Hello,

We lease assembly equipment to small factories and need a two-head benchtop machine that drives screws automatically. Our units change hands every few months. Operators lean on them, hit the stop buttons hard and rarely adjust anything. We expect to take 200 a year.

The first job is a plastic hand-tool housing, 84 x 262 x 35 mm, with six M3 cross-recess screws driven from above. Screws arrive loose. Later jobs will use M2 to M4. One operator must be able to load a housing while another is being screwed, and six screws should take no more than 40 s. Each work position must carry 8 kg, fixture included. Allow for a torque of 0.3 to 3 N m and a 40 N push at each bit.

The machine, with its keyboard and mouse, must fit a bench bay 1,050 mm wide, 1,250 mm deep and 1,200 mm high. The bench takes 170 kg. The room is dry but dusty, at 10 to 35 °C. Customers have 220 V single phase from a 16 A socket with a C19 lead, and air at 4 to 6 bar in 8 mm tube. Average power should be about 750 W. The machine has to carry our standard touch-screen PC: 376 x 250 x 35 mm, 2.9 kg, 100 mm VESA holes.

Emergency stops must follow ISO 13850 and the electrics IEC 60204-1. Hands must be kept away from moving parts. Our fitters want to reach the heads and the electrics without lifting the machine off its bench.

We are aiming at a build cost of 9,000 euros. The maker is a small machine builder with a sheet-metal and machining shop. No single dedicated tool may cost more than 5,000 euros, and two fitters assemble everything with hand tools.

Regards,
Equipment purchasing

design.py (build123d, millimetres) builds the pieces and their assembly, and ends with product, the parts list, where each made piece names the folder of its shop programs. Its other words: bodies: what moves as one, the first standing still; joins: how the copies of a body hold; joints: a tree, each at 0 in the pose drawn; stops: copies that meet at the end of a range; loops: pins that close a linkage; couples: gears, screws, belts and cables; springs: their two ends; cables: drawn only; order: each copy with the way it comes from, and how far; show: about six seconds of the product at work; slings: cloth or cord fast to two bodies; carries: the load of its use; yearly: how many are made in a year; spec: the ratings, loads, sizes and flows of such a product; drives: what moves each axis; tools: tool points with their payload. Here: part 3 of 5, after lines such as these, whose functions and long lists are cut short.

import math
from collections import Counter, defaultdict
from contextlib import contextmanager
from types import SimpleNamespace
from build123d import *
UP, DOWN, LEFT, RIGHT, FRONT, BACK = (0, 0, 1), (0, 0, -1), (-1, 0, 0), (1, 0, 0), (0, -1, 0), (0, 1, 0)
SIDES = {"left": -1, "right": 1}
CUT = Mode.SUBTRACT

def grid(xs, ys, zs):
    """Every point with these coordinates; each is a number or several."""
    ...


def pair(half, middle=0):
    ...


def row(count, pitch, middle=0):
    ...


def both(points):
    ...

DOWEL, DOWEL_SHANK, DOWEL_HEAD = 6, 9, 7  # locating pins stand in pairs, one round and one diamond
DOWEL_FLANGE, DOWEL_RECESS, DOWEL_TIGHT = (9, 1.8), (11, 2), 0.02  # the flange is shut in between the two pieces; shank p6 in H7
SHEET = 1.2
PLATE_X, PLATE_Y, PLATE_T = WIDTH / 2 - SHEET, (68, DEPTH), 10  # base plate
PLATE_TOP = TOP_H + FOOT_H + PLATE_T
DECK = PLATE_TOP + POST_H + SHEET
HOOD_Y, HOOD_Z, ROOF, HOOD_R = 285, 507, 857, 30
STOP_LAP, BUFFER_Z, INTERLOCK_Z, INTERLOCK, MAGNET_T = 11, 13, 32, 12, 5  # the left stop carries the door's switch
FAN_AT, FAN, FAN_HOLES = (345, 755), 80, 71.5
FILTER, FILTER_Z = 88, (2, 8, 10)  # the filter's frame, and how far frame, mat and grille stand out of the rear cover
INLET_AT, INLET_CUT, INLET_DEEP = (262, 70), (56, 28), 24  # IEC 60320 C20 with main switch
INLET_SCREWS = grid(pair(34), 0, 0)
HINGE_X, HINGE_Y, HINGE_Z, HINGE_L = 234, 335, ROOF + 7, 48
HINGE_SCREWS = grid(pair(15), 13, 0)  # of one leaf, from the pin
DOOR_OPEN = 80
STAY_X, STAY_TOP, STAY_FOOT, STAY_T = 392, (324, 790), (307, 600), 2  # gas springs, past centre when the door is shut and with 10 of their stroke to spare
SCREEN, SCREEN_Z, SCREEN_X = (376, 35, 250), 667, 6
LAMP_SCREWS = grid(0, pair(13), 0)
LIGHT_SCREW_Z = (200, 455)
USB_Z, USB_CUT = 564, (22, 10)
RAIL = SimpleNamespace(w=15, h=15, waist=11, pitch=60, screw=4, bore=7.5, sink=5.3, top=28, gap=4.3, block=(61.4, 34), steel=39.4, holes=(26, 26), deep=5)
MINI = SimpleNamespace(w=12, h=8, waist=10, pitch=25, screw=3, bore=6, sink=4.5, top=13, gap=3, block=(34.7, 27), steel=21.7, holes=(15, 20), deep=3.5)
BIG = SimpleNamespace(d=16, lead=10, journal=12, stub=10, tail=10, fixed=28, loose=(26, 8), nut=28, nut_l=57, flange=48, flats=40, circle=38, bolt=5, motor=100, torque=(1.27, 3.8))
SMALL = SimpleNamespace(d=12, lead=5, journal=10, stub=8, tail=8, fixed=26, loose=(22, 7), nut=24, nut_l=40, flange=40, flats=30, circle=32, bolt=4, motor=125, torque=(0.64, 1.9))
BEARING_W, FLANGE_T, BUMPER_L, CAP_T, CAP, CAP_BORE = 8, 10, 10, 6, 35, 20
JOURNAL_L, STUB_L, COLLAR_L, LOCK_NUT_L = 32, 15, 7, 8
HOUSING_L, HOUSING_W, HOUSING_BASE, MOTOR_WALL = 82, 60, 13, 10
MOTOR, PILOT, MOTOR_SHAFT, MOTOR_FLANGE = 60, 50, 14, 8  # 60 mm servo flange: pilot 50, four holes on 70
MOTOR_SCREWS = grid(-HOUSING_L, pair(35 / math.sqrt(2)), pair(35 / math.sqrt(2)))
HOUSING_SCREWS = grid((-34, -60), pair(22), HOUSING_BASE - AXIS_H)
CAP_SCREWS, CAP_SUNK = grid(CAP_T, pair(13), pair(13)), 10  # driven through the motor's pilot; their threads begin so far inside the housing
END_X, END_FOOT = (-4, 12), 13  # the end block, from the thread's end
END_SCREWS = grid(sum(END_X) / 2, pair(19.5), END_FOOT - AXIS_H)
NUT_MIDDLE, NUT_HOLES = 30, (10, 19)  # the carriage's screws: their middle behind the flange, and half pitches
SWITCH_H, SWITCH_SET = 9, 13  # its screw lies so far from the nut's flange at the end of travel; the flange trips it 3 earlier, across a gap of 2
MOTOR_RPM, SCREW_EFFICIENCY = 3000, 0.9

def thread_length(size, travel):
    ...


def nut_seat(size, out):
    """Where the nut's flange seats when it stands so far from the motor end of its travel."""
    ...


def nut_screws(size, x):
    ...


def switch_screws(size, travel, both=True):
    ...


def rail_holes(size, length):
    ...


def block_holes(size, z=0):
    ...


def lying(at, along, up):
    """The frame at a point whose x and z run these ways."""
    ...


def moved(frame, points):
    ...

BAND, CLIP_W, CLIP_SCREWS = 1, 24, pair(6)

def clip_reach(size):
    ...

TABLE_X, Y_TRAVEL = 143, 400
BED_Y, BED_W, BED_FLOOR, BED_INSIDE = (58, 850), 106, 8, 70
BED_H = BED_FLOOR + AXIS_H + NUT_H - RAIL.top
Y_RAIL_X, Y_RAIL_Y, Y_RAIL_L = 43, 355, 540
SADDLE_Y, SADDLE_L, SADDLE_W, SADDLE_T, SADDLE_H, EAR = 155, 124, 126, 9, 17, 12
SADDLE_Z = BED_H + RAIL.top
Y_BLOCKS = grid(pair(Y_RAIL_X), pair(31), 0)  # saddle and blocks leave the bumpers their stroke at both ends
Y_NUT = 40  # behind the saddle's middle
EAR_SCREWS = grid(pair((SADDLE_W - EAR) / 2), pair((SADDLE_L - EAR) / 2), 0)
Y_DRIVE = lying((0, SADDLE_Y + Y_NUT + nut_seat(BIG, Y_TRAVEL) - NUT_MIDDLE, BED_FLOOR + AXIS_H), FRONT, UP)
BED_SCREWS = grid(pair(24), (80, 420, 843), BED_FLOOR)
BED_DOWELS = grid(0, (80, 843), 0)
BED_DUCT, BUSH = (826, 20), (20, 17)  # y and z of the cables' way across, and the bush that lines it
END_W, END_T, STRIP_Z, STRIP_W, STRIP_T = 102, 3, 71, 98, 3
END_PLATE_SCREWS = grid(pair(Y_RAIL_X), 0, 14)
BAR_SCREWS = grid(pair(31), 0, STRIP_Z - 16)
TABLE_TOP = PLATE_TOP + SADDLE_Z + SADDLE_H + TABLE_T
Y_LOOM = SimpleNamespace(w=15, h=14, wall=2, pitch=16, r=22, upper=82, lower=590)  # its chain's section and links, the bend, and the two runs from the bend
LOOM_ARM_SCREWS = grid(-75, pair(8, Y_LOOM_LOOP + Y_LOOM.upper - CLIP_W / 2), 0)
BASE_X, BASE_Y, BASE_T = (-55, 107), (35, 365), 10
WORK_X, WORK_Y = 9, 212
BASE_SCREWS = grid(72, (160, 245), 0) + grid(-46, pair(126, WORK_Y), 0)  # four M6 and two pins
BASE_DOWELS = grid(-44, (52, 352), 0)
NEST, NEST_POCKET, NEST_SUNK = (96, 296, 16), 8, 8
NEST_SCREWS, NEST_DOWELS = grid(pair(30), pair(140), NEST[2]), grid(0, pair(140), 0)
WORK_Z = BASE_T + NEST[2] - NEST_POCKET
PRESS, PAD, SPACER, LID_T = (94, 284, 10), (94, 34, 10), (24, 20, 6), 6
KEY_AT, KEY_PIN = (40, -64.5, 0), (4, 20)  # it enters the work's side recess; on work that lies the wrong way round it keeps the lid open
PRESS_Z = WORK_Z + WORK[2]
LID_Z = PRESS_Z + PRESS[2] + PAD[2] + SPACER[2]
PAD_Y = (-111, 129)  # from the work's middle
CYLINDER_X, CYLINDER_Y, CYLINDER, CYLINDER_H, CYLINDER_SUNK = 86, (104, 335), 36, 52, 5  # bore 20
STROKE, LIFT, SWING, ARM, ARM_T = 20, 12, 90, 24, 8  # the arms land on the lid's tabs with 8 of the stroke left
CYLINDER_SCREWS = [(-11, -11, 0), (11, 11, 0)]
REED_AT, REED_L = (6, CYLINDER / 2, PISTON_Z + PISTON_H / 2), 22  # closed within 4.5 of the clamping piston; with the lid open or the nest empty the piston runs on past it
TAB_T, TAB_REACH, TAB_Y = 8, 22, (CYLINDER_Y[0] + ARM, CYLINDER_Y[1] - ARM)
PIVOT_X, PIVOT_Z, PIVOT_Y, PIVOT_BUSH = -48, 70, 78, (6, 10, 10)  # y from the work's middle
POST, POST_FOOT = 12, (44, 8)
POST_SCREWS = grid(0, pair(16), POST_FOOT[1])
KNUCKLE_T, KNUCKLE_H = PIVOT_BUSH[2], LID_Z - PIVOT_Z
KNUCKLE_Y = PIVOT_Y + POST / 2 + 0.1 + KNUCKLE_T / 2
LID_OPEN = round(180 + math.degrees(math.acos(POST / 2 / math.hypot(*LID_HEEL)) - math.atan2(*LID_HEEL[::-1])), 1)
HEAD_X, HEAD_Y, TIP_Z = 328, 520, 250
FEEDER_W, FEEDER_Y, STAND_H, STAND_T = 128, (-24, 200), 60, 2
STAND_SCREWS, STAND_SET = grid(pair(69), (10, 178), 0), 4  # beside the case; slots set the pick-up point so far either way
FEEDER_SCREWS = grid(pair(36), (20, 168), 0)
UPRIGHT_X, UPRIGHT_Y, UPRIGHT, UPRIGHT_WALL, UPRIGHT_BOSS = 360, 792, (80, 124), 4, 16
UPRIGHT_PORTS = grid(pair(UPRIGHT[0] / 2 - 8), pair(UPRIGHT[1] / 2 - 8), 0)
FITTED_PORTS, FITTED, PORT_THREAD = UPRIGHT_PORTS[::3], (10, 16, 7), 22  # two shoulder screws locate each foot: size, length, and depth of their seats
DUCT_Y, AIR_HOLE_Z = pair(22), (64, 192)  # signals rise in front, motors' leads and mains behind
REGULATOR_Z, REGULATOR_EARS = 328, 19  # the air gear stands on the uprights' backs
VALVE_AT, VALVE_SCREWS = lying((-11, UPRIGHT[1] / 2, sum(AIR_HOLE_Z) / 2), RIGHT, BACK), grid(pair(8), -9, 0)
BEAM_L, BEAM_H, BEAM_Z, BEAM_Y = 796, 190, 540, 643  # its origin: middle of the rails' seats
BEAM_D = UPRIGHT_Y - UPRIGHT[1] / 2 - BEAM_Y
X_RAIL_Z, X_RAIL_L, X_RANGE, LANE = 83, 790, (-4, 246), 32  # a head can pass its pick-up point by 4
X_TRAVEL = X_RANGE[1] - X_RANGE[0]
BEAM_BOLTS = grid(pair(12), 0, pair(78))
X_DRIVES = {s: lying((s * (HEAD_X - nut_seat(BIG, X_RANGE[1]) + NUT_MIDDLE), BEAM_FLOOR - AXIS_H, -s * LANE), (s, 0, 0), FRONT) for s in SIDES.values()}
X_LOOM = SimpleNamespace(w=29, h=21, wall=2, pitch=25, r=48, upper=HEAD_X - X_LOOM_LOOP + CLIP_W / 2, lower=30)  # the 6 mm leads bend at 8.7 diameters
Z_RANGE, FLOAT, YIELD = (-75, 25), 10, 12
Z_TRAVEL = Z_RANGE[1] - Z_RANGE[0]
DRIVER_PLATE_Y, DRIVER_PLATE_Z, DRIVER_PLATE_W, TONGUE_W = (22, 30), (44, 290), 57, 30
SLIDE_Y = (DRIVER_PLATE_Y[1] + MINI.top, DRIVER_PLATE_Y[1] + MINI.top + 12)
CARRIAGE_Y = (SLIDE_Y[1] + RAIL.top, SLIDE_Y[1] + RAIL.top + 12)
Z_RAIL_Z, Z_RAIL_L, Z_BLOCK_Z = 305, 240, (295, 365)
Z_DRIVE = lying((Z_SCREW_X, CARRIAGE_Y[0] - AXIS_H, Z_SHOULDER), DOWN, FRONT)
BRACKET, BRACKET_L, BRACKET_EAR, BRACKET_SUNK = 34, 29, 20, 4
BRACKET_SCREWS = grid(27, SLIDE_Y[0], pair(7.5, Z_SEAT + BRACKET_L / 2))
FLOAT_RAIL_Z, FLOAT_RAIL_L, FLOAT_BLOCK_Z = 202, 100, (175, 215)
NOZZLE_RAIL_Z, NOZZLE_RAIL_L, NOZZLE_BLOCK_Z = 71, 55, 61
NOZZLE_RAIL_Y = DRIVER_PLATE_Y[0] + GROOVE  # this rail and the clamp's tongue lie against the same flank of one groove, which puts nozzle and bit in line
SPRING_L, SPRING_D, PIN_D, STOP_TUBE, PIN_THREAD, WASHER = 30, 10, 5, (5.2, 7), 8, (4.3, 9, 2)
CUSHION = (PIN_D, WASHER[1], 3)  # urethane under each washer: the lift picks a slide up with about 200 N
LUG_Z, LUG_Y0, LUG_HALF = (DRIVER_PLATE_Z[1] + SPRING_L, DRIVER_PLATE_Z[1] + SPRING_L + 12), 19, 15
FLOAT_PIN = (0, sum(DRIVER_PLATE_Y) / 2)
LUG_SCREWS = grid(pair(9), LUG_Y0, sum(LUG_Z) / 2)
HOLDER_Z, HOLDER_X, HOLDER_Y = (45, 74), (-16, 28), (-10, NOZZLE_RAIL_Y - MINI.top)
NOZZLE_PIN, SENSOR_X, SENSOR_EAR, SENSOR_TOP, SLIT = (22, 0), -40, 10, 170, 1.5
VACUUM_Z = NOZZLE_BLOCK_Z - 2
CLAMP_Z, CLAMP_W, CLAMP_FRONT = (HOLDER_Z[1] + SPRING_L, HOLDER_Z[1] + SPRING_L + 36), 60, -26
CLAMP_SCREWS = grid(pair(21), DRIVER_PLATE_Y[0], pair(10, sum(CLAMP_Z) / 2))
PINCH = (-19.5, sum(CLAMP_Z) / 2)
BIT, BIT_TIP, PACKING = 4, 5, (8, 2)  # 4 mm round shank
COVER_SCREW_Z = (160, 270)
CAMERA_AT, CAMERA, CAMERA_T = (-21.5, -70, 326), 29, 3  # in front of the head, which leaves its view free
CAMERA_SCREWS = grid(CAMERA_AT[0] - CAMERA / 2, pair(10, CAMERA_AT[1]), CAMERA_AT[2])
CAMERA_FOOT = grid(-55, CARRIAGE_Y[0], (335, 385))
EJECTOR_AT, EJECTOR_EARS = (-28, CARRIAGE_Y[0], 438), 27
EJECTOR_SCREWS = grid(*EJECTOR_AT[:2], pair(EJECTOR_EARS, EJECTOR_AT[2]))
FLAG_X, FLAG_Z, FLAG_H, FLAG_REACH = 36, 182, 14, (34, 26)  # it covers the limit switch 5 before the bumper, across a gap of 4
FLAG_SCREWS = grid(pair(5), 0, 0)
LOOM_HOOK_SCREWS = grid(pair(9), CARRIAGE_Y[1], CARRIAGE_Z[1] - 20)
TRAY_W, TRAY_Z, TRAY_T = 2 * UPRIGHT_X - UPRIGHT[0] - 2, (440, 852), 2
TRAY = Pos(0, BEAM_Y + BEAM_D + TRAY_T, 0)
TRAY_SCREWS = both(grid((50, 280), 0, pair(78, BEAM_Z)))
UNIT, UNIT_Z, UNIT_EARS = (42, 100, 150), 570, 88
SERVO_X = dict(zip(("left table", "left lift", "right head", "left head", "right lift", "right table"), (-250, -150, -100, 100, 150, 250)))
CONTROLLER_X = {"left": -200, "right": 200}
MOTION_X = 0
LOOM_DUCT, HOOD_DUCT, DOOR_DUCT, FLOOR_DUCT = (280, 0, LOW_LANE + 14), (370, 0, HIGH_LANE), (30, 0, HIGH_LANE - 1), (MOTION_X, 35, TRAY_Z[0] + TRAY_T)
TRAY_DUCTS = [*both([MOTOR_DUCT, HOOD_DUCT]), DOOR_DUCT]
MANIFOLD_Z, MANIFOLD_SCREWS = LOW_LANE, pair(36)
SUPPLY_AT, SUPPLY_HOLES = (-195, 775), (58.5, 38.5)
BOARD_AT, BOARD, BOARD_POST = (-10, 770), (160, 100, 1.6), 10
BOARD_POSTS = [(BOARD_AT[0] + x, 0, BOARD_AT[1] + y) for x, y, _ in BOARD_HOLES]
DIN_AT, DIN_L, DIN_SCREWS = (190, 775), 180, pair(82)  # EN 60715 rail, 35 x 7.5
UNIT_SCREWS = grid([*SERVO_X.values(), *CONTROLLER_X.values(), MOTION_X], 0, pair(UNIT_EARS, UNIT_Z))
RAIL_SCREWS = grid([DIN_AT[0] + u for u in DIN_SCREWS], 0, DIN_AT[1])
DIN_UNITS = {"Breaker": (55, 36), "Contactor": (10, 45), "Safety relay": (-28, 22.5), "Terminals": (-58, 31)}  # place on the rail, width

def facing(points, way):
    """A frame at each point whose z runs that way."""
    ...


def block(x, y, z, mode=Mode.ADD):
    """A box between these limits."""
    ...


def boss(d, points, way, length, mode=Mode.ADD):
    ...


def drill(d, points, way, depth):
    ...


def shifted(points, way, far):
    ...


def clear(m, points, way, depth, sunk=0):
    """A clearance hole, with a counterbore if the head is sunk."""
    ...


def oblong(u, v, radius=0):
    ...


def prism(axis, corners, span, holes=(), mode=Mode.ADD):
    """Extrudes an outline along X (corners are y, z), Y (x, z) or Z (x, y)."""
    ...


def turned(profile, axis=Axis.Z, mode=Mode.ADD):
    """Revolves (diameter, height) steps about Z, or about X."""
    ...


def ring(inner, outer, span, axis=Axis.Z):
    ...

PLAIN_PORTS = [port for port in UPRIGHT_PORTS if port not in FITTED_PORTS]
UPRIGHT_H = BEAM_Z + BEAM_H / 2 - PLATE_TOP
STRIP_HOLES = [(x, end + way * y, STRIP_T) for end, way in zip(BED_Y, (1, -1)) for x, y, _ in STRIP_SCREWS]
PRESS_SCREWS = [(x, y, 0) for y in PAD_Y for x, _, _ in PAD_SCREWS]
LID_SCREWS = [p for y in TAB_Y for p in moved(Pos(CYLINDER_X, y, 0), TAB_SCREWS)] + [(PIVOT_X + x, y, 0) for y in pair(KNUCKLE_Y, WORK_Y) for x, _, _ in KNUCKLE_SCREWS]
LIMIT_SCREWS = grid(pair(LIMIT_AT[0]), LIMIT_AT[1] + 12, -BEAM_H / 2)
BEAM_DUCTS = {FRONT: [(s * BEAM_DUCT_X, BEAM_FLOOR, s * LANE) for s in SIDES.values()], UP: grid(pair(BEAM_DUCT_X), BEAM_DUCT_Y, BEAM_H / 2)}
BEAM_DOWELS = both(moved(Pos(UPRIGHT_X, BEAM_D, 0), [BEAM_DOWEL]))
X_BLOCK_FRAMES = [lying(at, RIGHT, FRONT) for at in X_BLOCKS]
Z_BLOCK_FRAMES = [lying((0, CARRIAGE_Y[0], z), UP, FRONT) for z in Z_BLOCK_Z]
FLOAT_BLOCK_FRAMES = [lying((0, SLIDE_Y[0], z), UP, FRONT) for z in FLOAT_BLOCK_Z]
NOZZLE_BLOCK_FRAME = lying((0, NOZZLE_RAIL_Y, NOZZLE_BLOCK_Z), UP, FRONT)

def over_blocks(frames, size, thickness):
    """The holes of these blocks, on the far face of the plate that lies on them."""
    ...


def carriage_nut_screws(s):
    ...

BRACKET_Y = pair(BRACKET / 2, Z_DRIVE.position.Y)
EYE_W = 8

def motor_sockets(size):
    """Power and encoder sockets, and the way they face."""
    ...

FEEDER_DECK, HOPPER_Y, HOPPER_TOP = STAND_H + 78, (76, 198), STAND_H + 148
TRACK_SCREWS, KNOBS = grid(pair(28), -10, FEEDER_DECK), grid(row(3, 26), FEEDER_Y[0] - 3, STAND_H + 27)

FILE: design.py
def make_feeder_track():
    face, disc = FEEDER_Y[0] - 3, 15
    with BuildPart() as track:
        block(pair(9), (30, HOPPER_Y[0]), (FEEDER_DECK, FEEDER_DECK + 8))
        block(pair(1.6), (30, HOPPER_Y[0]), (FEEDER_DECK + 2, FEEDER_DECK + 8), CUT)  # the shanks hang in this slot
        boss(2 * disc + 2, [(0, disc, FEEDER_DECK)], UP, 4)  # notched disc
        drill(3.4, [(0, 0, FEEDER_DECK), *grid(pair(disc), disc, FEEDER_DECK)], UP, 4)
        block(pair(36), (FEEDER_Y[0] - 8, 0), (FEEDER_DECK, FEEDER_DECK + 1.5))
        block(pair(13), (face - 5, face), (FEEDER_DECK - 36, FEEDER_DECK))  # sensor block
        drill(11, [(0, face - 5, FEEDER_DECK - 14)], BACK, 5)
        clear(3, TRACK_SCREWS, UP, 1.5)
    return track.part


def make_feeder_knob():
    with BuildPart() as knob:
        turned([(0, -6), (4, -6), (4, 0), (9, 0), (9, 3), (7, 4), (0, 4)])
    return knob.part


def make_feeder_display():
    with BuildPart() as display:
        prism("Y", oblong((4, 52), (FEEDER_DECK + 22, FEEDER_DECK + 62), 2), (HOPPER_Y[0] - 3, HOPPER_Y[0] + 1))
    return display.part


def make_valve():
    with BuildPart() as valve:
        block(pair(30), pair(13.5), (0, 18))
        block((30, 52), pair(10), (0, 22))  # coil
        boss(11, grid(pair(9.5), 13.5, 9), BACK, 12)
        boss(11, grid((-16, 0, 16), -13.5, 9), FRONT, 12)
        clear(3, VALVE_SCREWS, UP, 18)
    return valve.part


DUMP_OUTLET, DUMP_COIL, DUMP_SWITCH = (-38, 26, -54), (-52, 24, 0), (-52, 46, -26)


def make_regulator():  # with the dump valve at its outlet; origin between its screws
    with BuildPart() as unit:
        block(pair(REGULATOR_EARS + 6), (0, 2), (-42, 7))
        block(pair(20), (2, 40), (-42, -10))
        boss(28, [(0, 24, -10)], UP, 34)
        boss(32, [(0, 21, -42)], DOWN, 62)
        boss(13, [(20, 21, -26)], RIGHT, 14)  # 8 mm inlet
        block((-56, -20), (10, 40), (-42, -10))  # dump valve
        block((DUMP_COIL[0], -28), (14, 34), (-10, 14))  # its coil
        block((DUMP_SWITCH[0], -26), (40, 52), (-38, -14))  # pressure switch
        boss(13, [DUMP_OUTLET], UP, 12)
        boss(12, [(-56, 24, -34)], LEFT, 16)  # silencer
        clear(4, grid(pair(REGULATOR_EARS), 0, 0), BACK, 2)
    return unit.part


MANIFOLD_PORTS = grid(row(4, 14), 30, 0)


def make_manifold():  # origin between its screws
    with BuildPart() as manifold:
        block(pair(42), (0, 22), pair(10))
        boss(14, [(-42, 11, 0)], LEFT, 10)
        boss(10, MANIFOLD_PORTS, FRONT, 8)
        clear(4, grid(MANIFOLD_SCREWS, 0, 0), BACK, 22)
    return manifold.part


def make_earth_tag():
    with BuildPart() as tag:
        ring(4.3, 8, (0, 0.8))
        block(pair(2), (-8, -3), (0, 0.8))
        boss(4.4, [(0, -7, 2.4)], FRONT, 9)
    return tag.part


# Controls and hood fittings

def make_button_body():
    with BuildPart() as body:
        turned([(0, -22), (20, -22), (20, -12), (22, -12), (22, 0), (25, 0), (25, 1.4), (23.4, 2.2), (19.1, 2.2), (19.1, 0.5), (20.1, 0.5), (20.1, -0.5), (0, -0.5)])
        with Locations(*grid(row(3, 5.5), 0, -24)):
            Box(0.5, 2.8, 4)
    return body.part


def make_button_cap():
    with BuildPart() as cap:
        turned([(0, -0.5), (20, -0.5), (20, 0.5), (19, 0.5), (19, 2.1), (18, 2.6), (0, 2.6)])
    return cap.part


def make_stop_body():
    with BuildPart() as body:
        turned([(0, -30), (15, -30), (15, -14), (16, -14), (16, 0), (24, 0), (24, 5), (12.1, 5), (12.1, 0), (0, 0)])
        with Locations(*grid(pair(4), pair(3), -32)):
            Box(0.5, 2.8, 4)
    return body.part


def make_stop_head():
    with BuildPart() as head:
        turned([(0, 0), (12, 0), (12, 9), (32, 9), (32, 20), (0, 20)])
        fillet(head.edges().group_by(Axis.Z)[-1], 6)
        with BuildSketch(Plane.XY.offset(20)):
            for start in (0, 120, 240):
                SlotArc(CenterArc((0, 0), 7, start, 70), 1.4)
        extrude(amount=-0.6, mode=CUT)
    return head.part


def make_usb_port():
    with BuildPart() as port:
        prism("Y", oblong(pair(14), pair(7.5), 4), (-2, 0))
        prism("Y", oblong(pair(USB_CUT[0] / 2), pair(USB_CUT[1] / 2), 1), (0, 22))
        for x in pair(USB_CUT[0] / 2):
            block(pair(0.4, x), pair(2), (SHEET, 6))  # barbs
        block(pair(6.25), (-2, 8), pair(2.55), CUT)  # USB type A
    return port.part


DISPLAY = (326, 194)


def make_panel_pc():  # origin in the middle of its back
    with BuildPart() as case:
        prism("Y", oblong(pair(SCREEN[0] / 2), pair(SCREEN[2] / 2), 16), (-SCREEN[1], 0))
        fillet(case.edges().group_by(Axis.Y)[0], 2)
        block(pair(DISPLAY[0] / 2), pair(1, -SCREEN[1]), pair(DISPLAY[1] / 2), CUT)
        drill(4, grid(pair(50), 0, pair(50)), FRONT, 8)
        drill(40, [(0, 0, 0)], FRONT, 8)  # its sockets' well
    return case.part


def make_display():
    with BuildPart() as glass:
        block(pair(DISPLAY[0] / 2), (-SCREEN[1], 1 - SCREEN[1]), pair(DISPLAY[1] / 2))
    return glass.part


LAMP_D, LENS_Z = 48, (120, 204)


def make_lamp_stand():
    with BuildPart() as stand:
        prism("Z", oblong(pair(24), pair(18), 5), (0, 10))
        for x in ((-24, -9), (9, 24)):
            prism("X", [(-15, 10), (15, 10), (15, 44, 12), (-15, 44, 12)], x)
        turned([(0, 10), (17, 10), (17, 84), (22, 86), (22, 100), (LAMP_D - 4, 102), (LAMP_D, 106), (LAMP_D, 107), (LAMP_D - 3, 107), (LAMP_D - 3, 115), (LAMP_D, 115), (LAMP_D, LENS_Z[0]), (0, LENS_Z[0])])
        boss(10, [(-26, 0, 30)], RIGHT, 52)  # the stalk's pivot
        drill(4, LAMP_SCREWS, UP, 8)
    return stand.part


def make_lamp_lens():
    with BuildPart() as lens:
        ring(LAMP_D - 6, LAMP_D - 1, LENS_Z)
    return lens.part


def make_lamp_cap():
    with BuildPart() as cap:
        turned([(0, LENS_Z[1]), (LAMP_D, LENS_Z[1]), (LAMP_D, LENS_Z[1] + 6), (LAMP_D - 6, LENS_Z[1] + 9), (0, LENS_Z[1] + 9)])
    return cap.part


def hinge_leaf(way, knuckles):  # origin on the pin
    drop = HINGE_Z - ROOF
    block(pair(HINGE_L / 2), (way * 7, way * 20), (-drop, 0))
    for x in knuckles:
        boss(12, [(x[0], 0, 0)], RIGHT, x[1] - x[0])
        block(x, (way * 2, way * 8), (-drop + 2, 0))
    drill(4, [(x, way * y, -drop) for x, y, _ in HINGE_SCREWS], UP, 6)


def make_hinge_fixed_leaf():
    with BuildPart() as leaf:
        hinge_leaf(1, [(-HINGE_L / 2, -12), (12, HINGE_L / 2)])
        boss(5, [(-12, 0, 0)], RIGHT, 24)
    return leaf.part


def make_hinge_door_leaf():
    with BuildPart() as leaf:
        hinge_leaf(-1, [pair(11.9)])
        drill(5.1, [(-12, 0, 0)], RIGHT, 24)
    return leaf.part


def swung(point, angle):
    """A point (y, z) of the door when it is opened by this angle."""
    return (Vector(point) - Vector(HINGE_Y, HINGE_Z)).rotate(Axis.Z, -angle) + Vector(HINGE_Y, HINGE_Z)


STAY_L = math.dist(STAY_TOP, STAY_FOOT)
STAY_STROKE = (swung(STAY_FOOT, DOOR_OPEN) - Vector(STAY_TOP)).length - STAY_L
STAY_TUBE = (22, 150)


def stay_eye(z, way):
    prism("X", oblong(pair(6), sorted((z - way * 6, z + way * 22)), 5), pair(EYE_W / 2))
    drill(6.1, [(-EYE_W / 2, 0, z)], RIGHT, EYE_W)


def make_stay_tube():  # z runs from its pin toward the rod's
    with BuildPart() as tube:
        stay_eye(0, 1)
        turned([(0, STAY_TUBE[0] - 1), (15, STAY_TUBE[0] - 1), (15, STAY_TUBE[1]), (6.1, STAY_TUBE[1]), (6.1, STAY_TUBE[1] - 10), (12.1, STAY_TUBE[1] - 10), (12.1, STAY_TUBE[0] + 4), (0, STAY_TUBE[0] + 4)])
    return tube.part


def make_stay_rod():
    piston = STAY_TUBE[1] - 10 - STAY_STROKE
    with BuildPart() as rod:
        stay_eye(STAY_L, -1)
        turned([(0, piston - 8), (12, piston - 8), (12, piston), (6, piston), (6, STAY_L - 20), (0, STAY_L - 20)])
    return rod.part


INTERLOCK_L = (-24, 7)


def make_door_switch():  # origin on the stop's face, z toward the door
    with BuildPart() as switch:
        boss(INTERLOCK, [(0, 0, INTERLOCK_L[0])], UP, INTERLOCK_L[1] - INTERLOCK_L[0])
    return switch.part


LIGHT_L = 320


def make_light_bar():
    half = (LIGHT_SCREW_Z[1] - LIGHT_SCREW_Z[0]) / 2
    with BuildPart() as bar:
        prism("Z", [(0, -9), (0, 9), (-7, 9, 3), (-7, -9, 3)], pair(LIGHT_L / 2))
        clear(3, grid(0, 0, pair(half)), LEFT, 7)
    return bar.part

def make_keyboard():  # origin under the middle of its front edge
    width, depth, pitch = 426, 166, 18.2
    top = Plane(origin=(0, 0, 13), x_dir=RIGHT, z_dir=(0, -17, depth))
    runs = [(0, 0, [1.25] * 3 + [6.25] + [1.25] * 4), (0, 1, [2.25] + [1] * 10 + [2.75]), (0, 2, [1.75] + [1] * 11 + [2.25]), (0, 3, [1.5] + [1] * 12 + [1.5]), (0, 4, [1] * 13 + [2]), (0, 5.3, [1]),
            *((u, 5.3, [1] * 4) for u in (2, 6.5, 11)), *((15.3, v, [1] * 3) for v in (0, 3, 4, 5.3)), (16.3, 1, [1]), (18.6, 0, [2, 1, 1]), *((18.6, v, [1] * 4) for v in (1, 2, 3, 4)), (4, 6.7, [1.4] * 8)]
    keys = [oblong(pair(w * pitch / 2 - 1.6, (u + sum(run[:k]) + w / 2 - 11.3) * pitch), pair(pitch / 2 - 1.6, 28 + v * pitch)) for u, v, run in runs for k, w in enumerate(run)]
    with BuildPart() as board:
        prism("X", [(0, 0), (depth, 0), (depth, 30, 3), (0, 13, 5)], pair(width / 2))
        prism("Z", oblong(pair(width / 2), (0, depth), 10), (0, 30), mode=Mode.INTERSECT)
        extrude([top * Face(Wire.make_polygon(key)) for key in keys], amount=4.5, dir=top.z_dir)
    return board.part


def make_mouse_base():
    with BuildPart() as base:
        with BuildSketch():
            Ellipse(27, 46)
        with BuildSketch(Plane.XY.offset(14)):
            Ellipse(30, 50)
        loft()
    return base.part


def make_mouse_shell():
    with BuildPart() as shell:
        for z, y, a, b in ((14, 0, 29, 49), (24, -2, 27, 44), (33, -6, 20, 31), (38, -9, 8, 12)):
            with BuildSketch(Plane.XY.offset(z)):
                with Locations((0, y)):
                    Ellipse(a, b)
        loft()
        boss(20, [(-3, 22, 26)], RIGHT, 6)  # wheel
    return shell.part


# Electrical units

def make_book_unit():
    """A drive or controller: origin in the middle of its back, terminals above and below."""
    w, d, h = (v / 2 for v in UNIT)
    with BuildPart() as unit:
        block(pair(w), (0, 3), pair(UNIT_EARS + 6))
        block(pair(w), (3, 2 * d), pair(h))
        block(pair(8), (30, 2 * d - 10), pair(h + 8))  # plugs
        with Locations(*grid(row(5, 7), 2 * d, -30)):
            Box(3, 8, 70, mode=CUT)
        block(pair(14), pair(1, 2 * d), (40, 60), CUT)  # display
        clear(4, grid(0, 0, pair(UNIT_EARS)), BACK, 3)
    return unit.part


def make_power_supply():
    with BuildPart() as supply:
        block(pair(79.5), (0, 30), pair(48.5))
        block((62.5, 79.5), (16, 30), pair(48.5), CUT)
        boss(6, grid(71, 16, row(7, 9.5)), BACK, 3)
        drill(3, grid(pair(SUPPLY_HOLES[0]), 0, pair(SUPPLY_HOLES[1])), BACK, 4)
    return supply.part


def make_din_rail():
    half = [(0, 13.5), (6.5, 13.5), (6.5, 17.5), (7.5, 17.5), (7.5, 12.5), (1, 12.5)]
    with BuildPart() as rail:
        prism("X", half + [(y, -z) for y, z in half[::-1]], pair(DIN_L / 2))
        clear(4, grid(DIN_SCREWS, 0, 0), BACK, 1)
    return rail.part


def make_din_unit(width):
    half = [(7.5, 17.5), (6.5, 17.5), (6.5, 16.9), (4.5, 16.9), (4.5, 41), (48, 41), (48, 22.5), (72, 22.5)]
    with BuildPart() as unit:
        prism("X", half + [(y, -z) for y, z in half[::-1]], pair(width / 2 - 0.2))
        drill(8.5, grid(pair(width / 4), 48, pair(32)), FRONT, 6)
    return unit.part


def make_fan():  # origin on its inlet face
    with BuildPart() as fan:
        prism("Z", oblong(pair(FAN / 2), pair(FAN / 2), 4), (0, 25))
        drill(FAN - 4, [(0, 0, 0)], UP, 25)
        boss(34, [(0, 0, 2)], UP, 23)
        for x, y in ((FAN - 2, 4), (4, FAN - 2)):
            block(pair(x / 2), pair(y / 2), (22, 25))
        with Locations(*[Rot(0, 0, k * 360 / 7) * Pos(25, 0, 12) * Rot(40, 0, 0) for k in range(7)]):
            Box(22, 20, 1.2)
        drill(4, grid(pair(FAN_HOLES / 2), pair(FAN_HOLES / 2), 0), UP, 25)
    return fan.part


def make_filter_frame():  # origin on the rear cover's outside
    with BuildPart() as frame:
        prism("Z", oblong(pair(FILTER / 2), pair(FILTER / 2), 4), (0, FILTER_Z[0]))
        drill(FAN - 2, [(0, 0, 0)], UP, FILTER_Z[0])
        clear(4, grid(pair(FAN_HOLES / 2), pair(FAN_HOLES / 2), 0), UP, FILTER_Z[0])
    return frame.part


def make_filter_grille():  # it snaps over the frame and holds the mat
    half, (_, mat, top) = FILTER / 2, FILTER_Z
    with BuildPart() as grille:
        prism("Z", oblong(pair(half + 1.5), pair(half + 1.5), 5.5), (0, top))
        prism("Z", oblong(pair(half), pair(half), 4), (0, mat), mode=CUT)
        for y in row(8, 10):
            prism("Z", oblong(pair(36), pair(3, y), 2.5), (mat, top), mode=CUT)
    return grille.part


def make_mains_inlet():  # origin on the panel's outside; a boot covers its tabs
    x, z = (v / 2 for v in INLET_CUT)
    with BuildPart() as inlet:
        prism("Y", oblong(pair(x + 11), pair(z + 3), 4), (0, 3))
        prism("Y", oblong(pair(x - 0.1), pair(z - 0.1), 1), (-INLET_DEEP, 0))
        block((-26, 4), (-17, 3), pair(11), CUT)
        block((11, 23), (3, 6), pair(10))  # rocker
        with Locations((-17.5, -17, -3), (-4.5, -17, -3), (-11, -17, 5)):
            Box(5, 15, 2, align=(Align.CENTER, Align.MIN, Align.CENTER))
        clear(3, INLET_SCREWS, BACK, 3)
    return inlet.part


# Where each copy stands, on which body, and in which order it goes in.
# Screws and pins in the drives, heads and fixtures are set with medium thread lock, which the joins don't list

places, members, joins, order = defaultdict(list), defaultdict(list), [], [[]]
joints, stops, couples, drives, springs, loops, tools, chains = [], [], [], [], [], [], [], []
HOME = Location()


def numbers(vector):
    return [round(v, 4) + 0 for v in vector]


def toward(frame, way):
    return numbers((frame * Pos(way)).position - frame.position)


def copy(piece, frame, body="frame"):
    places[piece].append(frame)
    members[body].append(f"{piece}-{len(places[piece])}")
    return members[body][-1]


def step(names, way=UP, travel=150, *first):
    """One step of the order; first: short moves that free it before it leaves that way."""
    order[-1].append({"put": list(names), **({"path": [*first, numbers(Vector(way) * travel)]} if first else {"from": numbers(way), "travel": travel})})
    return names


def put(piece, frame, body="frame", way=UP, travel=150):
    return step([copy(piece, frame, body)], way, travel)[0]


def fit(piece, points, out, frame=HOME, body="frame", travel=60):
    """Copies of a screw, nut or pin whose z points out of the work at these points of a frame."""
    return step([copy(piece, frame * at, body) for at in facing(points, out)], toward(frame, out), travel)


def join(how, one, *others):
    joins.extend([other, one, how] for other in others)


@contextmanager
def aside(name, way=UP, travel=300, *first):
    """What is put within is built up by itself, and then goes in as one."""
    order.append([])
    yield
    steps = order.pop()
    order[-1].append({"group": name, "steps": steps})
    step([f"@{name}"], way, travel, *first)


def joint(name, kind, on, at, axis, span=None, **more):
    joints.append({"name": name, "type": kind, "on": on, "moves": name, "at": numbers(at), "axis": numbers(axis), **({"range": list(span)} if span else {}), **more})


def ends(name, span, *pairs):
    stops.extend({"joint": name, "at": at, "between": list(copies)} for at, copies in zip(span, pairs))


def guide(kind, size, length, frame, on, blocks, body, screw):
    """A rail screwed down, and its blocks run on from the end."""
    put(f"{kind} rail", frame, on, toward(frame, UP))
    fit(screw, grid(rail_holes(size, length), 0, size.h - size.sink), UP, frame, on)
    for at in blocks:
        put(f"{kind} block", at, body, toward(frame, RIGHT), length + 70)


def bearing(kind, frame, rotor, on):
    way = toward(frame, UP)
    return step([copy(f"{kind} inner ring", frame, rotor), copy(f"{kind} outer ring", frame, on)], way, 90)


def screw_drive(name, kind, size, frame, travel, out, on, axis, span, carrier, carrier_at=None, outlet=None, **more):
    """A servo motor, a ball screw in its bearings and the nut that moves the body of this name."""
    big, rotor, end, seat_x = size is BIG, f"{name} screw", thread_length(size, travel), nut_seat(size, out)
    series, near, far = "Drive" if big else "Lift", toward(frame, LEFT), toward(frame, RIGHT)
    across = lambda x, way: frame * facing([(x, 0, 0)], way)[0]
    with aside(f"{name} drive", toward(frame, UP), 100):
        screw, nut = step([copy(f"{kind} screw", frame, rotor), copy(f"{kind} nut", frame * Pos(seat_x, 0, 0) * Rot(0 if big else 90, 0, 0), name)])
        put(carrier, carrier_at or frame * Pos(seat_x, 0, 0), name, near, seat_x + 60)
        fit(f"Screw M{size.bolt}x20", nut_screws(size, seat_x + FLANGE_T), RIGHT, frame, name)
        with aside(f"{name} housing", near, 90):
            housing = put(f"{series} housing", frame, on)
            bumpers = [put("Bumper", across(CAP_T, RIGHT), on, far, 20)]
        fixed = [bearing(f"{series} bearing", across(x, LEFT), rotor, on) for x in (0, -BEARING_W)]
        put("Bearing cap", frame * Pos(-2 * BEARING_W - CAP_T, 0, 0), on, near, 90)
        fit("Screw M4x16", shifted(CAP_SCREWS, LEFT, 2 * (BEARING_W + CAP_T)), LEFT, frame, on, 90)
        put(f"{series} collar", across(-2 * BEARING_W, LEFT), rotor, near, 90)
        put(f"{series} lock nut", across(-2 * BEARING_W - COLLAR_L, LEFT), rotor, near, 90)
        coupling = put(f"{series} coupling", frame, rotor, near, 70)
        motor = step([copy(f"{series} motor", frame * Pos(-HOUSING_L, 0, 0), on), copy(f"{series} motor shaft", frame * Pos(-HOUSING_L, 0, 0), rotor)], near, 50)
        fit("Screw M5x16", shifted(MOTOR_SCREWS, LEFT, MOTOR_FLANGE), LEFT, frame, on, size.motor + 20)
        sockets, facing_out = motor_sockets(size)
        plugs = ("Angled motor plug", "Angled signal plug") if outlet else ("Motor plug", "Signal plug")
        step([copy(plug, frame * Pos(-HOUSING_L, 0, 0) * lying(at, outlet or UP, facing_out), on) for plug, at in zip(plugs, sockets)], toward(frame, facing_out), 30)
        with aside(f"{name} end", far, 40):
            end_block = put(f"{series} end block", frame * Pos(end, 0, 0), on)
            bumpers.append(put("Bumper", across(end + END_X[0], LEFT), on, near, 20))
        loose = bearing(f"{series} end bearing", across(end - 1, RIGHT), rotor, on)
        clip = put(f"{series} circlip", across(end - 1 + size.loose[1], RIGHT), rotor, far, 20)
    fit("Screw M5x20", HOUSING_SCREWS, UP, frame, on)
    fit("Screw M4x20", shifted(END_SCREWS, RIGHT, end), UP, frame, on)
    join("glue", housing, bumpers[0])
    join("glue", end_block, bumpers[1])
    join("press", screw, fixed[0][0], fixed[1][0], loose[0])
    join("clamp", coupling, screw, motor[1])
    join("snap", screw, clip)
    joint(name, "slide", on, frame.position, axis, span, **more)
    joint(rotor, "hinge", on, frame.position, axis)
    outward = Vector(far).dot(Vector(axis)) > 0
    ends(name, span, *((nut, bumper) for bumper in bumpers[::1 if outward else -1]))
    couples.append({"follows": rotor, "drive": name, "ratio": -360 / size.lead, "between": [screw, nut], "unit": True})
    rated, peak = (round(torque * 2000 * math.pi * SCREW_EFFICIENCY / size.lead, -1) for torque in size.torque)
    drives.append({"joint": name, "by": motor, "rated": rated, "peak": peak, "speed": MOTOR_RPM / 60 * size.lead, "brake": not big})


def switches(frame, size, travel, on, both_ends=True):
    points = switch_screws(size, travel, both_ends)
    step([copy("Home switch", frame * Pos(p) * Rot(0, 0, 180 * k), on) for k, p in enumerate(points)], toward(frame, UP), 100)
    fit("Screw M3x10", shifted(points, UP, SWITCH_H - 3.2), UP, frame, on)


def clinch(sheet, points, out, frame=HOME, m=3):
    join("press", sheet, *fit(f"Clinch nut M{m}", points, out, frame, travel=10))


def locate(host, points, out, frame=HOME, body="frame"):
    """A round pin, and a diamond pin that bears only across the line between them."""
    across = Vector(out).cross(Vector(points[1]) - Vector(points[0]))
    join("press", host, *step([copy(pin, frame * lying(at, across, out), body) for pin, at in zip(("Round pin", "Diamond pin"), points)], toward(frame, out), 30))


def plug_holes(deck, feet):
    join("snap", deck, *fit("Hole plug", shifted(feet, UP, DECK), UP, travel=20))


def earth(sheet, t=SHEET, body="frame"):
    """A ring terminal, bolted to a spot that is masked against the paint."""
    put("Earth tag", EARTH_TAGS[sheet], body, toward(EARTH_TAGS[sheet], UP), 60)
    fit("Button screw M4x10", [(0, 0, -t)], DOWN, EARTH_TAGS[sheet], body)
    fit("Lock nut M4", [(0, 0, 0.8)], UP, EARTH_TAGS[sheet], body)


def button(colour, frame, panel, body="frame"):
    step([copy("Button body", frame, body), copy(f"{colour} button", frame, body)], toward(frame, UP), 40)
    fit("Button nut", [(0, 0, -panel)], DOWN, frame, body, 30)


def loom(kind, size, frame, side, body, way):
    """A drag chain with a bracket at each end, whose tabs lie to one side of it; the fixed bracket is screwed down."""
    low = size.h / 2 + BAND
    fixed = frame * lying((size.lower - CLIP_W / 2, 0, low), (side, 0, 0), UP)
    dragged = frame * lying((size.upper - CLIP_W / 2, 0, low + 2 * size.r), (-side, 0, 0), DOWN)
    with aside(f"{body} loom", way):
        chain = put(f"{kind} chain", frame)
        join("clamp", chain, *step([copy(f"{kind} chain bracket", fixed), copy(f"{kind} chain bracket", dragged, body)], toward(frame, RIGHT), 30))
    fit("Button screw M3x6", grid(CLIP_SCREWS, clip_reach(size), 2 * BAND - low), UP, fixed, travel=20)
    chains.append([chain, "frame", body])
    return dragged * Pos(0, clip_reach(size), -low)


def hang(clip, t, body):
    """Bolts the moving bracket under its sheet."""
    fit("Button screw M3x10", grid(CLIP_SCREWS, 0, -t), DOWN, clip, body)
    fit("Lock nut M3", grid(CLIP_SCREWS, 0, 2 * BAND), UP, clip, body, 15)


def upright(side, s):
    at, cap = UPRIGHTS[s], UPRIGHTS[s] * Pos(0, 0, UPRIGHT_H) * Rot(0, 0, 90 - 90 * s)
    with aside(f"{side} upright"):
        put("Upright", at)
        fit("Duct grommet", grid(-s * UPRIGHT[0] / 2, DUCT_Y, BED_DUCT[1]), (-s, 0, 0), at, travel=20)
        fit("Air grommet", grid(0, UPRIGHT[1] / 2, AIR_HOLE_Z), BACK, at, travel=20)
        put("Valve", VALVES[s], way=BACK)
        fit("Screw M3x25", shifted(VALVE_SCREWS, UP, 18), UP, VALVES[s])
        put("Upright cap", cap)
        fit("Screw M8x16", shifted(UPRIGHT_PORTS, UP, UPRIGHT_WALL), UP, cap)
        fit("Duct grommet", grid(0, DUCT_Y, UPRIGHT_WALL), UP, cap, travel=20)
    fit("Fitted screw", shifted(FITTED_PORTS, UP, FITTED[1] - PLATE_T), DOWN, at)  # while the plate is still bare, and stands on its edge
    fit("Screw M8x30", shifted(PLAIN_PORTS, DOWN, PLATE_T), DOWN, at)


def table_axis(side, s):
    name, at = f"{side} table", Pos(s * TABLE_X, 0, PLATE_TOP)
    locate("Base plate-1", BED_DOWELS, UP, at)
    with aside(f"{side} table axis"):
        bed = put("Table bed", at)
        for way in SIDES.values():
            join("press", bed, *fit("Bed bush", [(way * BED_W / 2, *BED_DUCT)], (way, 0, 0), at, travel=30))
        for x in pair(Y_RAIL_X):
            guide("Table", RAIL, Y_RAIL_L, at * lying((x, Y_RAIL_Y, BED_H), FRONT, UP), "frame", [], name, "Screw M4x16")
        switches(at * Y_DRIVE, BIG, Y_TRAVEL, "frame")
        screw_drive(name, "Table", BIG, at * Y_DRIVE, Y_TRAVEL, Y_TRAVEL, "frame", BACK, (0, Y_TRAVEL), "Table nut housing", outlet=(0, -s, 0))
        for x, y, _ in Y_BLOCKS[::-1]:
            put("Table block", at * lying((x, SADDLE_Y + y, BED_H), FRONT, UP), name, FRONT)
        saddle = at * Pos(0, SADDLE_Y, SADDLE_Z)
        put("Saddle", saddle, name)
        fit("Screw M4x10", [p for b in Y_BLOCKS for p in moved(Pos(b), block_holes(RAIL, SADDLE_T - 3.5))], UP, saddle, name)
        fit("Screw M5x12", grid(pair(NUT_HOLES[1]), pair(NUT_HOLES[0], Y_NUT), SADDLE_T - 5.4), UP, saddle, name)
    fit("Screw M6x16", BED_SCREWS, UP, at, travel=100)
    for y, turn in zip(BED_Y, (0, 180)):
        end = at * Pos(0, y, 0) * Rot(0, 0, turn)
        put("End plate", end, way=toward(end, FRONT))
        fit("Button screw M4x10", shifted(END_PLATE_SCREWS, FRONT, END_T), FRONT, end)
        put("Strip bar", end)
        fit("Button screw M4x10", shifted(BAR_SCREWS, FRONT, END_T), FRONT, end)
    put("Cover strip", at * Pos(0, 0, STRIP_Z))
    fit("Button screw M3x8", shifted(STRIP_HOLES, UP, STRIP_Z), UP, at)


CLAMPS = {"front": 1, "rear": -1}  # the way that each arm points when it is shut


def clamps(side, part, value):
    return {f"{side} {end} {part}": value for end in CLAMPS}


def fixture(side, s):
    name, lid, at = f"{side} table", f"{side} lid", Pos(s * TABLE_X, 0, TABLE_TOP)
    hand = lambda points, z=0: [(s * p[0], p[1], z) for p in points]
    spot = lambda x, y, z: at * Pos(s * x, y, z) * Rot(0, 0, 90 - 90 * s)
    plate = lambda z, t: at * (Pos(0, 0, z) if s > 0 else Pos(0, 0, z + t) * Rot(0, 180, 0))
    work = lambda y, z: at * Pos(s * WORK_X, WORK_Y + y, z)
    table = put("Table", at, name)
    fit("Screw M5x16", shifted(EAR_SCREWS, (0, SADDLE_Y, -5.4), 1), UP, at, name)
    locate(table, hand(BASE_DOWELS), UP, at, name)
    clip = loom("Table", Y_LOOM, TABLE_LOOMS[s], -s, name, UP)
    put("Loom arm", spot(LOOM_ARM_SCREWS[0][0], LOOM_ARM_SCREWS[0][1] + 8, 0) * Rot(0, 0, 180), name)
    fit("Screw M4x10", hand(LOOM_ARM_SCREWS, SHEET), UP, at, name)
    hang(clip, SHEET, name)
    base = put("Fixture base", plate(0, BASE_T), name)
    fit("Washer M6", hand(BASE_SCREWS, BASE_T), UP, at, name)
    fit("Screw M6x20", hand(BASE_SCREWS, BASE_T + 1.6), UP, at, name)
    locate(base, NEST_DOWELS, UP, work(0, BASE_T + DOWEL_RECESS[1]), name)
    nest = put("Nest", work(0, BASE_T), name)
    fit("Screw M4x16", shifted(NEST_SCREWS, DOWN, NEST_SUNK), UP, work(0, BASE_T), name)
    workpiece = put("Workpiece", work(0, WORK_Z), name)
    join("rests", nest, workpiece)
    cylinders = {}
    for (end, way), y in zip(CLAMPS.items(), CYLINDER_Y):
        cylinder, rod = spot(CYLINDER_X, y, BASE_T), lying(spot(CYLINDER_X, y, BASE_T).position, (0, way, 0), UP)
        cylinders[end] = step([copy("Cylinder", cylinder, name), copy("Piston", cylinder, f"{side} {end} clamp"), copy("Cylinder rod", rod, f"{side} {end} arm"), copy("Reed switch", cylinder * Pos(REED_AT), name)])
        fit("Screw M4x55", hand(moved(Pos(CYLINDER_X, y, 0), CYLINDER_SCREWS), BASE_T + CYLINDER_H - CYLINDER_SUNK), UP, at, name, 80)
    posts = []
    for y in pair(PIVOT_Y, WORK_Y):
        posts.append(put("Lid post", spot(PIVOT_X, y, BASE_T), name))
        fit("Screw M4x16", POST_SCREWS, UP, spot(PIVOT_X, y, BASE_T), name, 80)
    with aside(lid, travel=80):
        press = put("Press plate", work(0, PRESS_Z), lid)
        join("press", press, *fit("Key pin", hand([KEY_AT], PRESS[2] - KEY_PIN[1]), UP, work(0, PRESS_Z), lid))
        step([copy("Press pad", work(y, PRESS_Z + PRESS[2]), lid) for y in PAD_Y])
        step([copy("Press spacer", work(y, LID_Z - SPACER[2]), lid) for y in PAD_Y])
        cover = put("Fixture lid", plate(LID_Z, LID_T), lid)
        fit("Button screw M4x30", PRESS_SCREWS, UP, work(0, LID_Z + LID_T), lid)
        tabs = step([copy("Lid tab", spot(CYLINDER_X, y, LID_Z), lid) for y in TAB_Y], DOWN)
        for y in pair(KNUCKLE_Y, WORK_Y):
            knuckle = spot(PIVOT_X, y, PIVOT_Z)
            join("press", put("Lid knuckle", knuckle, lid, (-s, 0, 0)), *fit("Pivot bush", [(0, KNUCKLE_T / 2, 0)], FRONT, knuckle, lid, 20))
        fit("Button screw M4x12", hand(LID_SCREWS, LID_Z + LID_T), UP, at, lid)
    for way in SIDES.values():
        fit("Pivot screw", [(s * PIVOT_X, WORK_Y + way * (PIVOT_Y + POST / 2), PIVOT_Z)], (0, way, 0), at, name, 30)
    for (end, way), y, tab in zip(CLAMPS.items(), CYLINDER_Y, tabs):
        clamp, arm, (body, piston, *_) = f"{side} {end} clamp", f"{side} {end} arm", cylinders[end]
        rod = lying(spot(CYLINDER_X, y, LID_Z).position, (0, way, 0), UP)
        finger = put("Clamp arm", rod, arm)
        fit("Button screw M5x10", [(0, 0, ARM_T)], UP, rod, arm)
        joint(clamp, "slide", name, rod.position, UP, (0, LIFT))
        joint(arm, "hinge", clamp, rod.position, (0, 0, -s * way), (0, SWING), after={clamp: LIFT})  # the piston's cam turns it
        ends(clamp, (0, LIFT), (finger, tab), (piston, body))
        drives.append({"joint": clamp, "by": [body, piston], "rated": 70, "peak": 70, "speed": 100})  # it pulls at 3 bar
    joint(lid, "hinge", name, spot(PIVOT_X, WORK_Y, PIVOT_Z).position, (0, -s, 0), (0, LID_OPEN), after={**clamps(side, "clamp", LIFT), **clamps(side, "arm", SWING)}, holds_by="hand")
    ends(lid, (0, LID_OPEN), (press, workpiece), (cover, posts[0]))
    tools.append({"on": table, "at": numbers(work(0, 0).position), "payload_kg": 8})


def sprung(name, on, at, pin_at, low, travel, lug, tube, spring):
    """A slide that its spring holds down on a cushioned washer."""
    top = low + SPRING_L + lug[1]
    cushion, = fit("Stop cushion", [(*pin_at, top)], UP, at, name, 20)
    fit("Stop washer", [(*pin_at, top + CUSHION[2])], UP, at, name, 20)
    fit("Lock nut M4", [(*pin_at, top + CUSHION[2] + WASHER[2])], UP, at, name, 20)
    seats = [numbers((at * Pos(*pin_at, z)).position) for z in (low, low + SPRING_L)]
    joint(name, "slide", on, seats[0], UP, (0, travel))
    ends(name, (0, travel), (cushion, lug[0]), (tube, lug[0]))
    springs.append({"copy": spring, "from": [name, seats[0]], "to": [on, seats[1]]})


def head(side, s):
    name, lift, driver, nozzle, spindle = (f"{side} {part}" for part in ("head", "lift", "driver", "nozzle", "spindle"))
    at = Pos(s * HEAD_X, HEAD_Y, TIP_Z)
    sunk = lambda frames, size, t, depth: over_blocks(frames, size, t - depth)
    with aside(f"{side} carriage", FRONT):
        put("Carriage", at, name)
        put("Loom hook", at, name, BACK)
        fit("Screw M4x10", shifted(LOOM_HOOK_SCREWS, BACK, STAY_T), BACK, at, name)
        flag = at * Pos(-s * FLAG_X, CARRIAGE_Y[1], FLAG_Z) * Rot(0, 90 + 90 * s, 0)
        put("Limit flag", flag, name, BACK)
        fit("Screw M4x10", shifted(FLAG_SCREWS, BACK, STAY_T), BACK, flag, name)
    fit("Screw M4x12", sunk(X_BLOCK_FRAMES, RAIL, 12, 4.4), FRONT, at, name)
    fit("Screw M5x16", shifted(carriage_nut_screws(s), BACK, 5.4), FRONT, at, name)
    hang(loom("Head", X_LOOM, HEAD_LOOMS[s], s, name, BACK), STAY_T, name)
    put("Ejector", at * Pos(EJECTOR_AT), name, FRONT)
    fit("Screw M4x25", shifted(EJECTOR_SCREWS, FRONT, 16), FRONT, at, name)
    guide("Lift", RAIL, Z_RAIL_L, at * lying((0, CARRIAGE_Y[0], Z_RAIL_Z), UP, FRONT), name, [at * f for f in Z_BLOCK_FRAMES], lift, "Screw M4x16")
    put("Lift slide", at, lift, FRONT)
    fit("Screw M4x12", sunk(Z_BLOCK_FRAMES, RAIL, 12, 4.4), FRONT, at, lift)
    switches(at * Z_DRIVE, SMALL, Z_TRAVEL, name)
    screw_drive(lift, "Lift", SMALL, at * Z_DRIVE, Z_TRAVEL, Z_RANGE[1], name, UP, Z_RANGE, "Nut bracket", at, after={name: FEEDER_W})  # over the feeder the controller stops it early
    fit("Screw M5x12", shifted(BRACKET_SCREWS, FRONT, SLIDE_Y[0] - BRACKET_Y[0] - BRACKET_SUNK), FRONT, at, lift)
    guide("Float", MINI, FLOAT_RAIL_L, at * lying((0, SLIDE_Y[0], FLOAT_RAIL_Z), DOWN, FRONT), lift, [at * f for f in FLOAT_BLOCK_FRAMES[::-1]], driver, "Screw M3x8")
    with aside(f"{side} driver plate", FRONT):
        put("Driver plate", at, driver)
        clamp = put("Driver clamp", at, driver, FRONT)
        fit("Screw M4x16", shifted(CLAMP_SCREWS, BACK, DRIVER_PLATE_Y[1] - DRIVER_PLATE_Y[0]), BACK, at, driver)
        guide("Nozzle", MINI, NOZZLE_RAIL_L, at * lying((0, NOZZLE_RAIL_Y, NOZZLE_RAIL_Z), DOWN, FRONT), driver, [], nozzle, "Screw M3x8")
        with aside(f"{side} nozzle holder", DOWN, 100):
            holder = put("Nozzle holder", at, nozzle)
            put("Nozzle block", at * NOZZLE_BLOCK_FRAME, nozzle, BACK)
            fit("Screw M3x20", sunk([NOZZLE_BLOCK_FRAME], MINI, HOLDER_Y[1] - HOLDER_Y[0], 3), FRONT, at, nozzle)
            join("press", holder, put("Packing", at * Pos(0, 0, HOLDER_Z[1] - PACKING[1]), nozzle))
            put("Nozzle", at, nozzle, DOWN)
            put("Vacuum elbow", at * lying((HOLDER_X[1], 0, VACUUM_Z), UP, RIGHT), nozzle, RIGHT)
            _, tube, spring = (put(f"Nozzle {part}", at * Pos(*NOZZLE_PIN, HOLDER_Z[1]), nozzle) for part in ("pin", "stop", "spring"))
        sprung(nozzle, driver, at, NOZZLE_PIN, HOLDER_Z[1], YIELD, (clamp, CLAMP_Z[1] - CLAMP_Z[0]), tube, spring)
        step([copy("Depth sensor", at * Pos(SENSOR_X, 0, 0), driver), copy("Sensor plunger", at * Pos(SENSOR_X, 0, 0), nozzle)])
        _, tube, spring = (put(f"Float {part}", at * Pos(*FLOAT_PIN, DRIVER_PLATE_Z[1]), driver) for part in ("pin", "stop", "spring"))
    fit("Screw M3x8", sunk(FLOAT_BLOCK_FRAMES, MINI, DRIVER_PLATE_Y[1] - DRIVER_PLATE_Y[0], 3), FRONT, at, driver)
    lug = put("Float lug", at, lift)
    fit("Screw M4x30", shifted(LUG_SCREWS, BACK, 4.4), FRONT, at, lift)
    sprung(driver, lift, at, FLOAT_PIN, DRIVER_PLATE_Z[1], FLOAT, (lug, LUG_Z[1] - LUG_Z[0]), tube, spring)
    unit = step([copy("Screwdriver", at, driver), copy("Chuck", at, spindle)], UP, 300)
    fit("Screw M5x20", [(CLAMP_W / 2 - 20, *PINCH)], RIGHT, at, driver)
    join("clamp", clamp, unit[0])
    join("snap", unit[1], put("Bit", at, spindle, DOWN))
    put("Driver cover", at, driver, FRONT)
    for way in SIDES.values():
        fit("Button screw M3x6", grid(way * (DRIVER_PLATE_W / 2 + SHEET), FLOAT_PIN[1], COVER_SCREW_Z), (way, 0, 0), at, driver, 20)
    with aside(f"{side} camera", FRONT):
        put("Camera bracket", at, name)
        put("Camera", at * Pos(CAMERA_AT), name, RIGHT)
        fit("Screw M3x8", shifted(CAMERA_SCREWS, LEFT, CAMERA_T), LEFT, at, name)
    fit("Screw M4x12", shifted(CAMERA_FOOT, FRONT, CAMERA_T), FRONT, at, name)
    joint(spindle, "hinge", driver, at.position, DOWN)
    drives.append({"joint": spindle, "by": unit, "rated": 3, "peak": 3, "speed": 6000})
    tools.append({"on": clamp, "at": numbers(at.position), "payload_kg": 4})  # what the lift is rated to carry


def gantry():
    at = Pos(0, BEAM_Y, BEAM_Z)
    with aside("gantry", UP, 700, [0, -DOWEL_HEAD - 1, 0]):
        beam = put("Beam", at)
        locate(beam, BEAM_DOWELS, BACK, at)
        join("press", beam, *fit("Beam bush", BEAM_DUCTS[FRONT], FRONT, at, travel=20))
        for z in pair(X_RAIL_Z):
            guide("Head", RAIL, X_RAIL_L, at * lying((0, 0, z), RIGHT, FRONT), "frame", [], "", "Screw M4x16")
        for side, s in SIDES.items():
            for x in pair(31)[::s]:
                step([copy("Head block", Pos(s * HEAD_X, HEAD_Y, TIP_Z) * f, f"{side} head") for f in X_BLOCK_FRAMES if abs(f.position.X - x) < 1], (s, 0, 0), 150)
            switches(at * X_DRIVES[s], BIG, X_TRAVEL, "frame", False)
            screw_drive(f"{side} head", "Head", BIG, at * X_DRIVES[s], X_TRAVEL, X_RANGE[1], "frame", (-s, 0, 0), X_RANGE, "Head nut housing")
        step([copy("Limit switch", at * Pos(p)) for p in LIMIT_SCREWS], DOWN)
        fit("Screw M3x10", shifted(LIMIT_SCREWS, DOWN, 5), DOWN, at)
        for side, s in SIDES.items():
            head(side, s)
        join("press", beam, *fit("Beam bush", BEAM_DUCTS[UP], UP, at, travel=20))
    fit("Screw M8x16", both(moved(at * Pos(UPRIGHT_X, BEAM_D + UPRIGHT_WALL, 0), BEAM_BOLTS)), BACK, travel=160)


def feeder(side, s):
    at = Pos(s * HEAD_X, HEAD_Y, DECK)
    with aside(f"{side} feeder"):
        case, lid, _, display = step([copy(f"Feeder {part}", at) for part in ("case", "lid", "track", "display")])
        fit("Button screw M3x6", shifted(TRACK_SCREWS, UP, 1.5), UP, at)
        join("press", case, *fit("Feeder knob", KNOBS, FRONT, at))
        join("glue", case, display)
        join("rests", case, lid)
        put("Feeder stand", at, way=DOWN)
        fit("Screw M4x8", shifted(FEEDER_SCREWS, UP, STAND_H - STAND_T), DOWN, at)
    fit("Button screw M4x10", shifted(STAND_SCREWS, UP, STAND_T), UP, at, travel=20)

def electrics():
    with aside("tray", UP, 450, [0, 5, 0]):
        tray = put("Tray", TRAY)
        clinch(tray, shifted(UNIT_SCREWS + RAIL_SCREWS + grid(MANIFOLD_SCREWS, 0, MANIFOLD_Z), FRONT, TRAY_T), FRONT, TRAY, 4)
        clinch(tray, shifted(BOARD_POSTS, FRONT, TRAY_T), FRONT, TRAY)
        fit("Loom grommet", both([LOOM_DUCT]), BACK, TRAY, travel=20)
        fit("Tray grommet", TRAY_DUCTS, BACK, TRAY, travel=20)
        fit("Tray grommet", [FLOOR_DUCT], UP, TRAY, travel=20)
        units = [("Lift drive" if "lift" in name else "Servo drive", x) for name, x in SERVO_X.items()] + [("Driver controller", x) for x in CONTROLLER_X.values()] + [("Motion controller", MOTION_X)]
        step([copy(name, TRAY * Pos(x, 0, UNIT_Z)) for name, x in units], BACK)
        fit("Screw M4x8", shifted(UNIT_SCREWS, BACK, 3), BACK, TRAY)
        put("Power supply", TRAY * Pos(SUPPLY_AT[0], 0, SUPPLY_AT[1]), way=BACK)
        fit("Screw M3x5", grid(pair(SUPPLY_HOLES[0], SUPPLY_AT[0]), -TRAY_T, pair(SUPPLY_HOLES[1], SUPPLY_AT[1])), FRONT, TRAY)
        fit("Board post", BOARD_POSTS, BACK, TRAY)
        put("IO board", BOARD_FRAME, way=BACK)
        fit("Screw M3x6", shifted(BOARD_POSTS, BACK, BOARD_POST + BOARD[2]), BACK, TRAY)
        din = TRAY * Pos(DIN_AT[0], 0, DIN_AT[1])
        with aside("rail units", BACK):
            rail = put("DIN rail", din)
            join("clamp", rail, *(put(name, din * Pos(x, 0, 0), way=LEFT, travel=DIN_L) for name, (x, _) in DIN_UNITS.items()))
        fit("Button screw M4x6", shifted(RAIL_SCREWS, BACK, 1), BACK, TRAY)
        put("Manifold", MANIFOLD, way=BACK)
        fit("Screw M4x30", grid(MANIFOLD_SCREWS, 22, 0), BACK, MANIFOLD)
    fit("Screw M5x12", TRAY_SCREWS, BACK, TRAY)
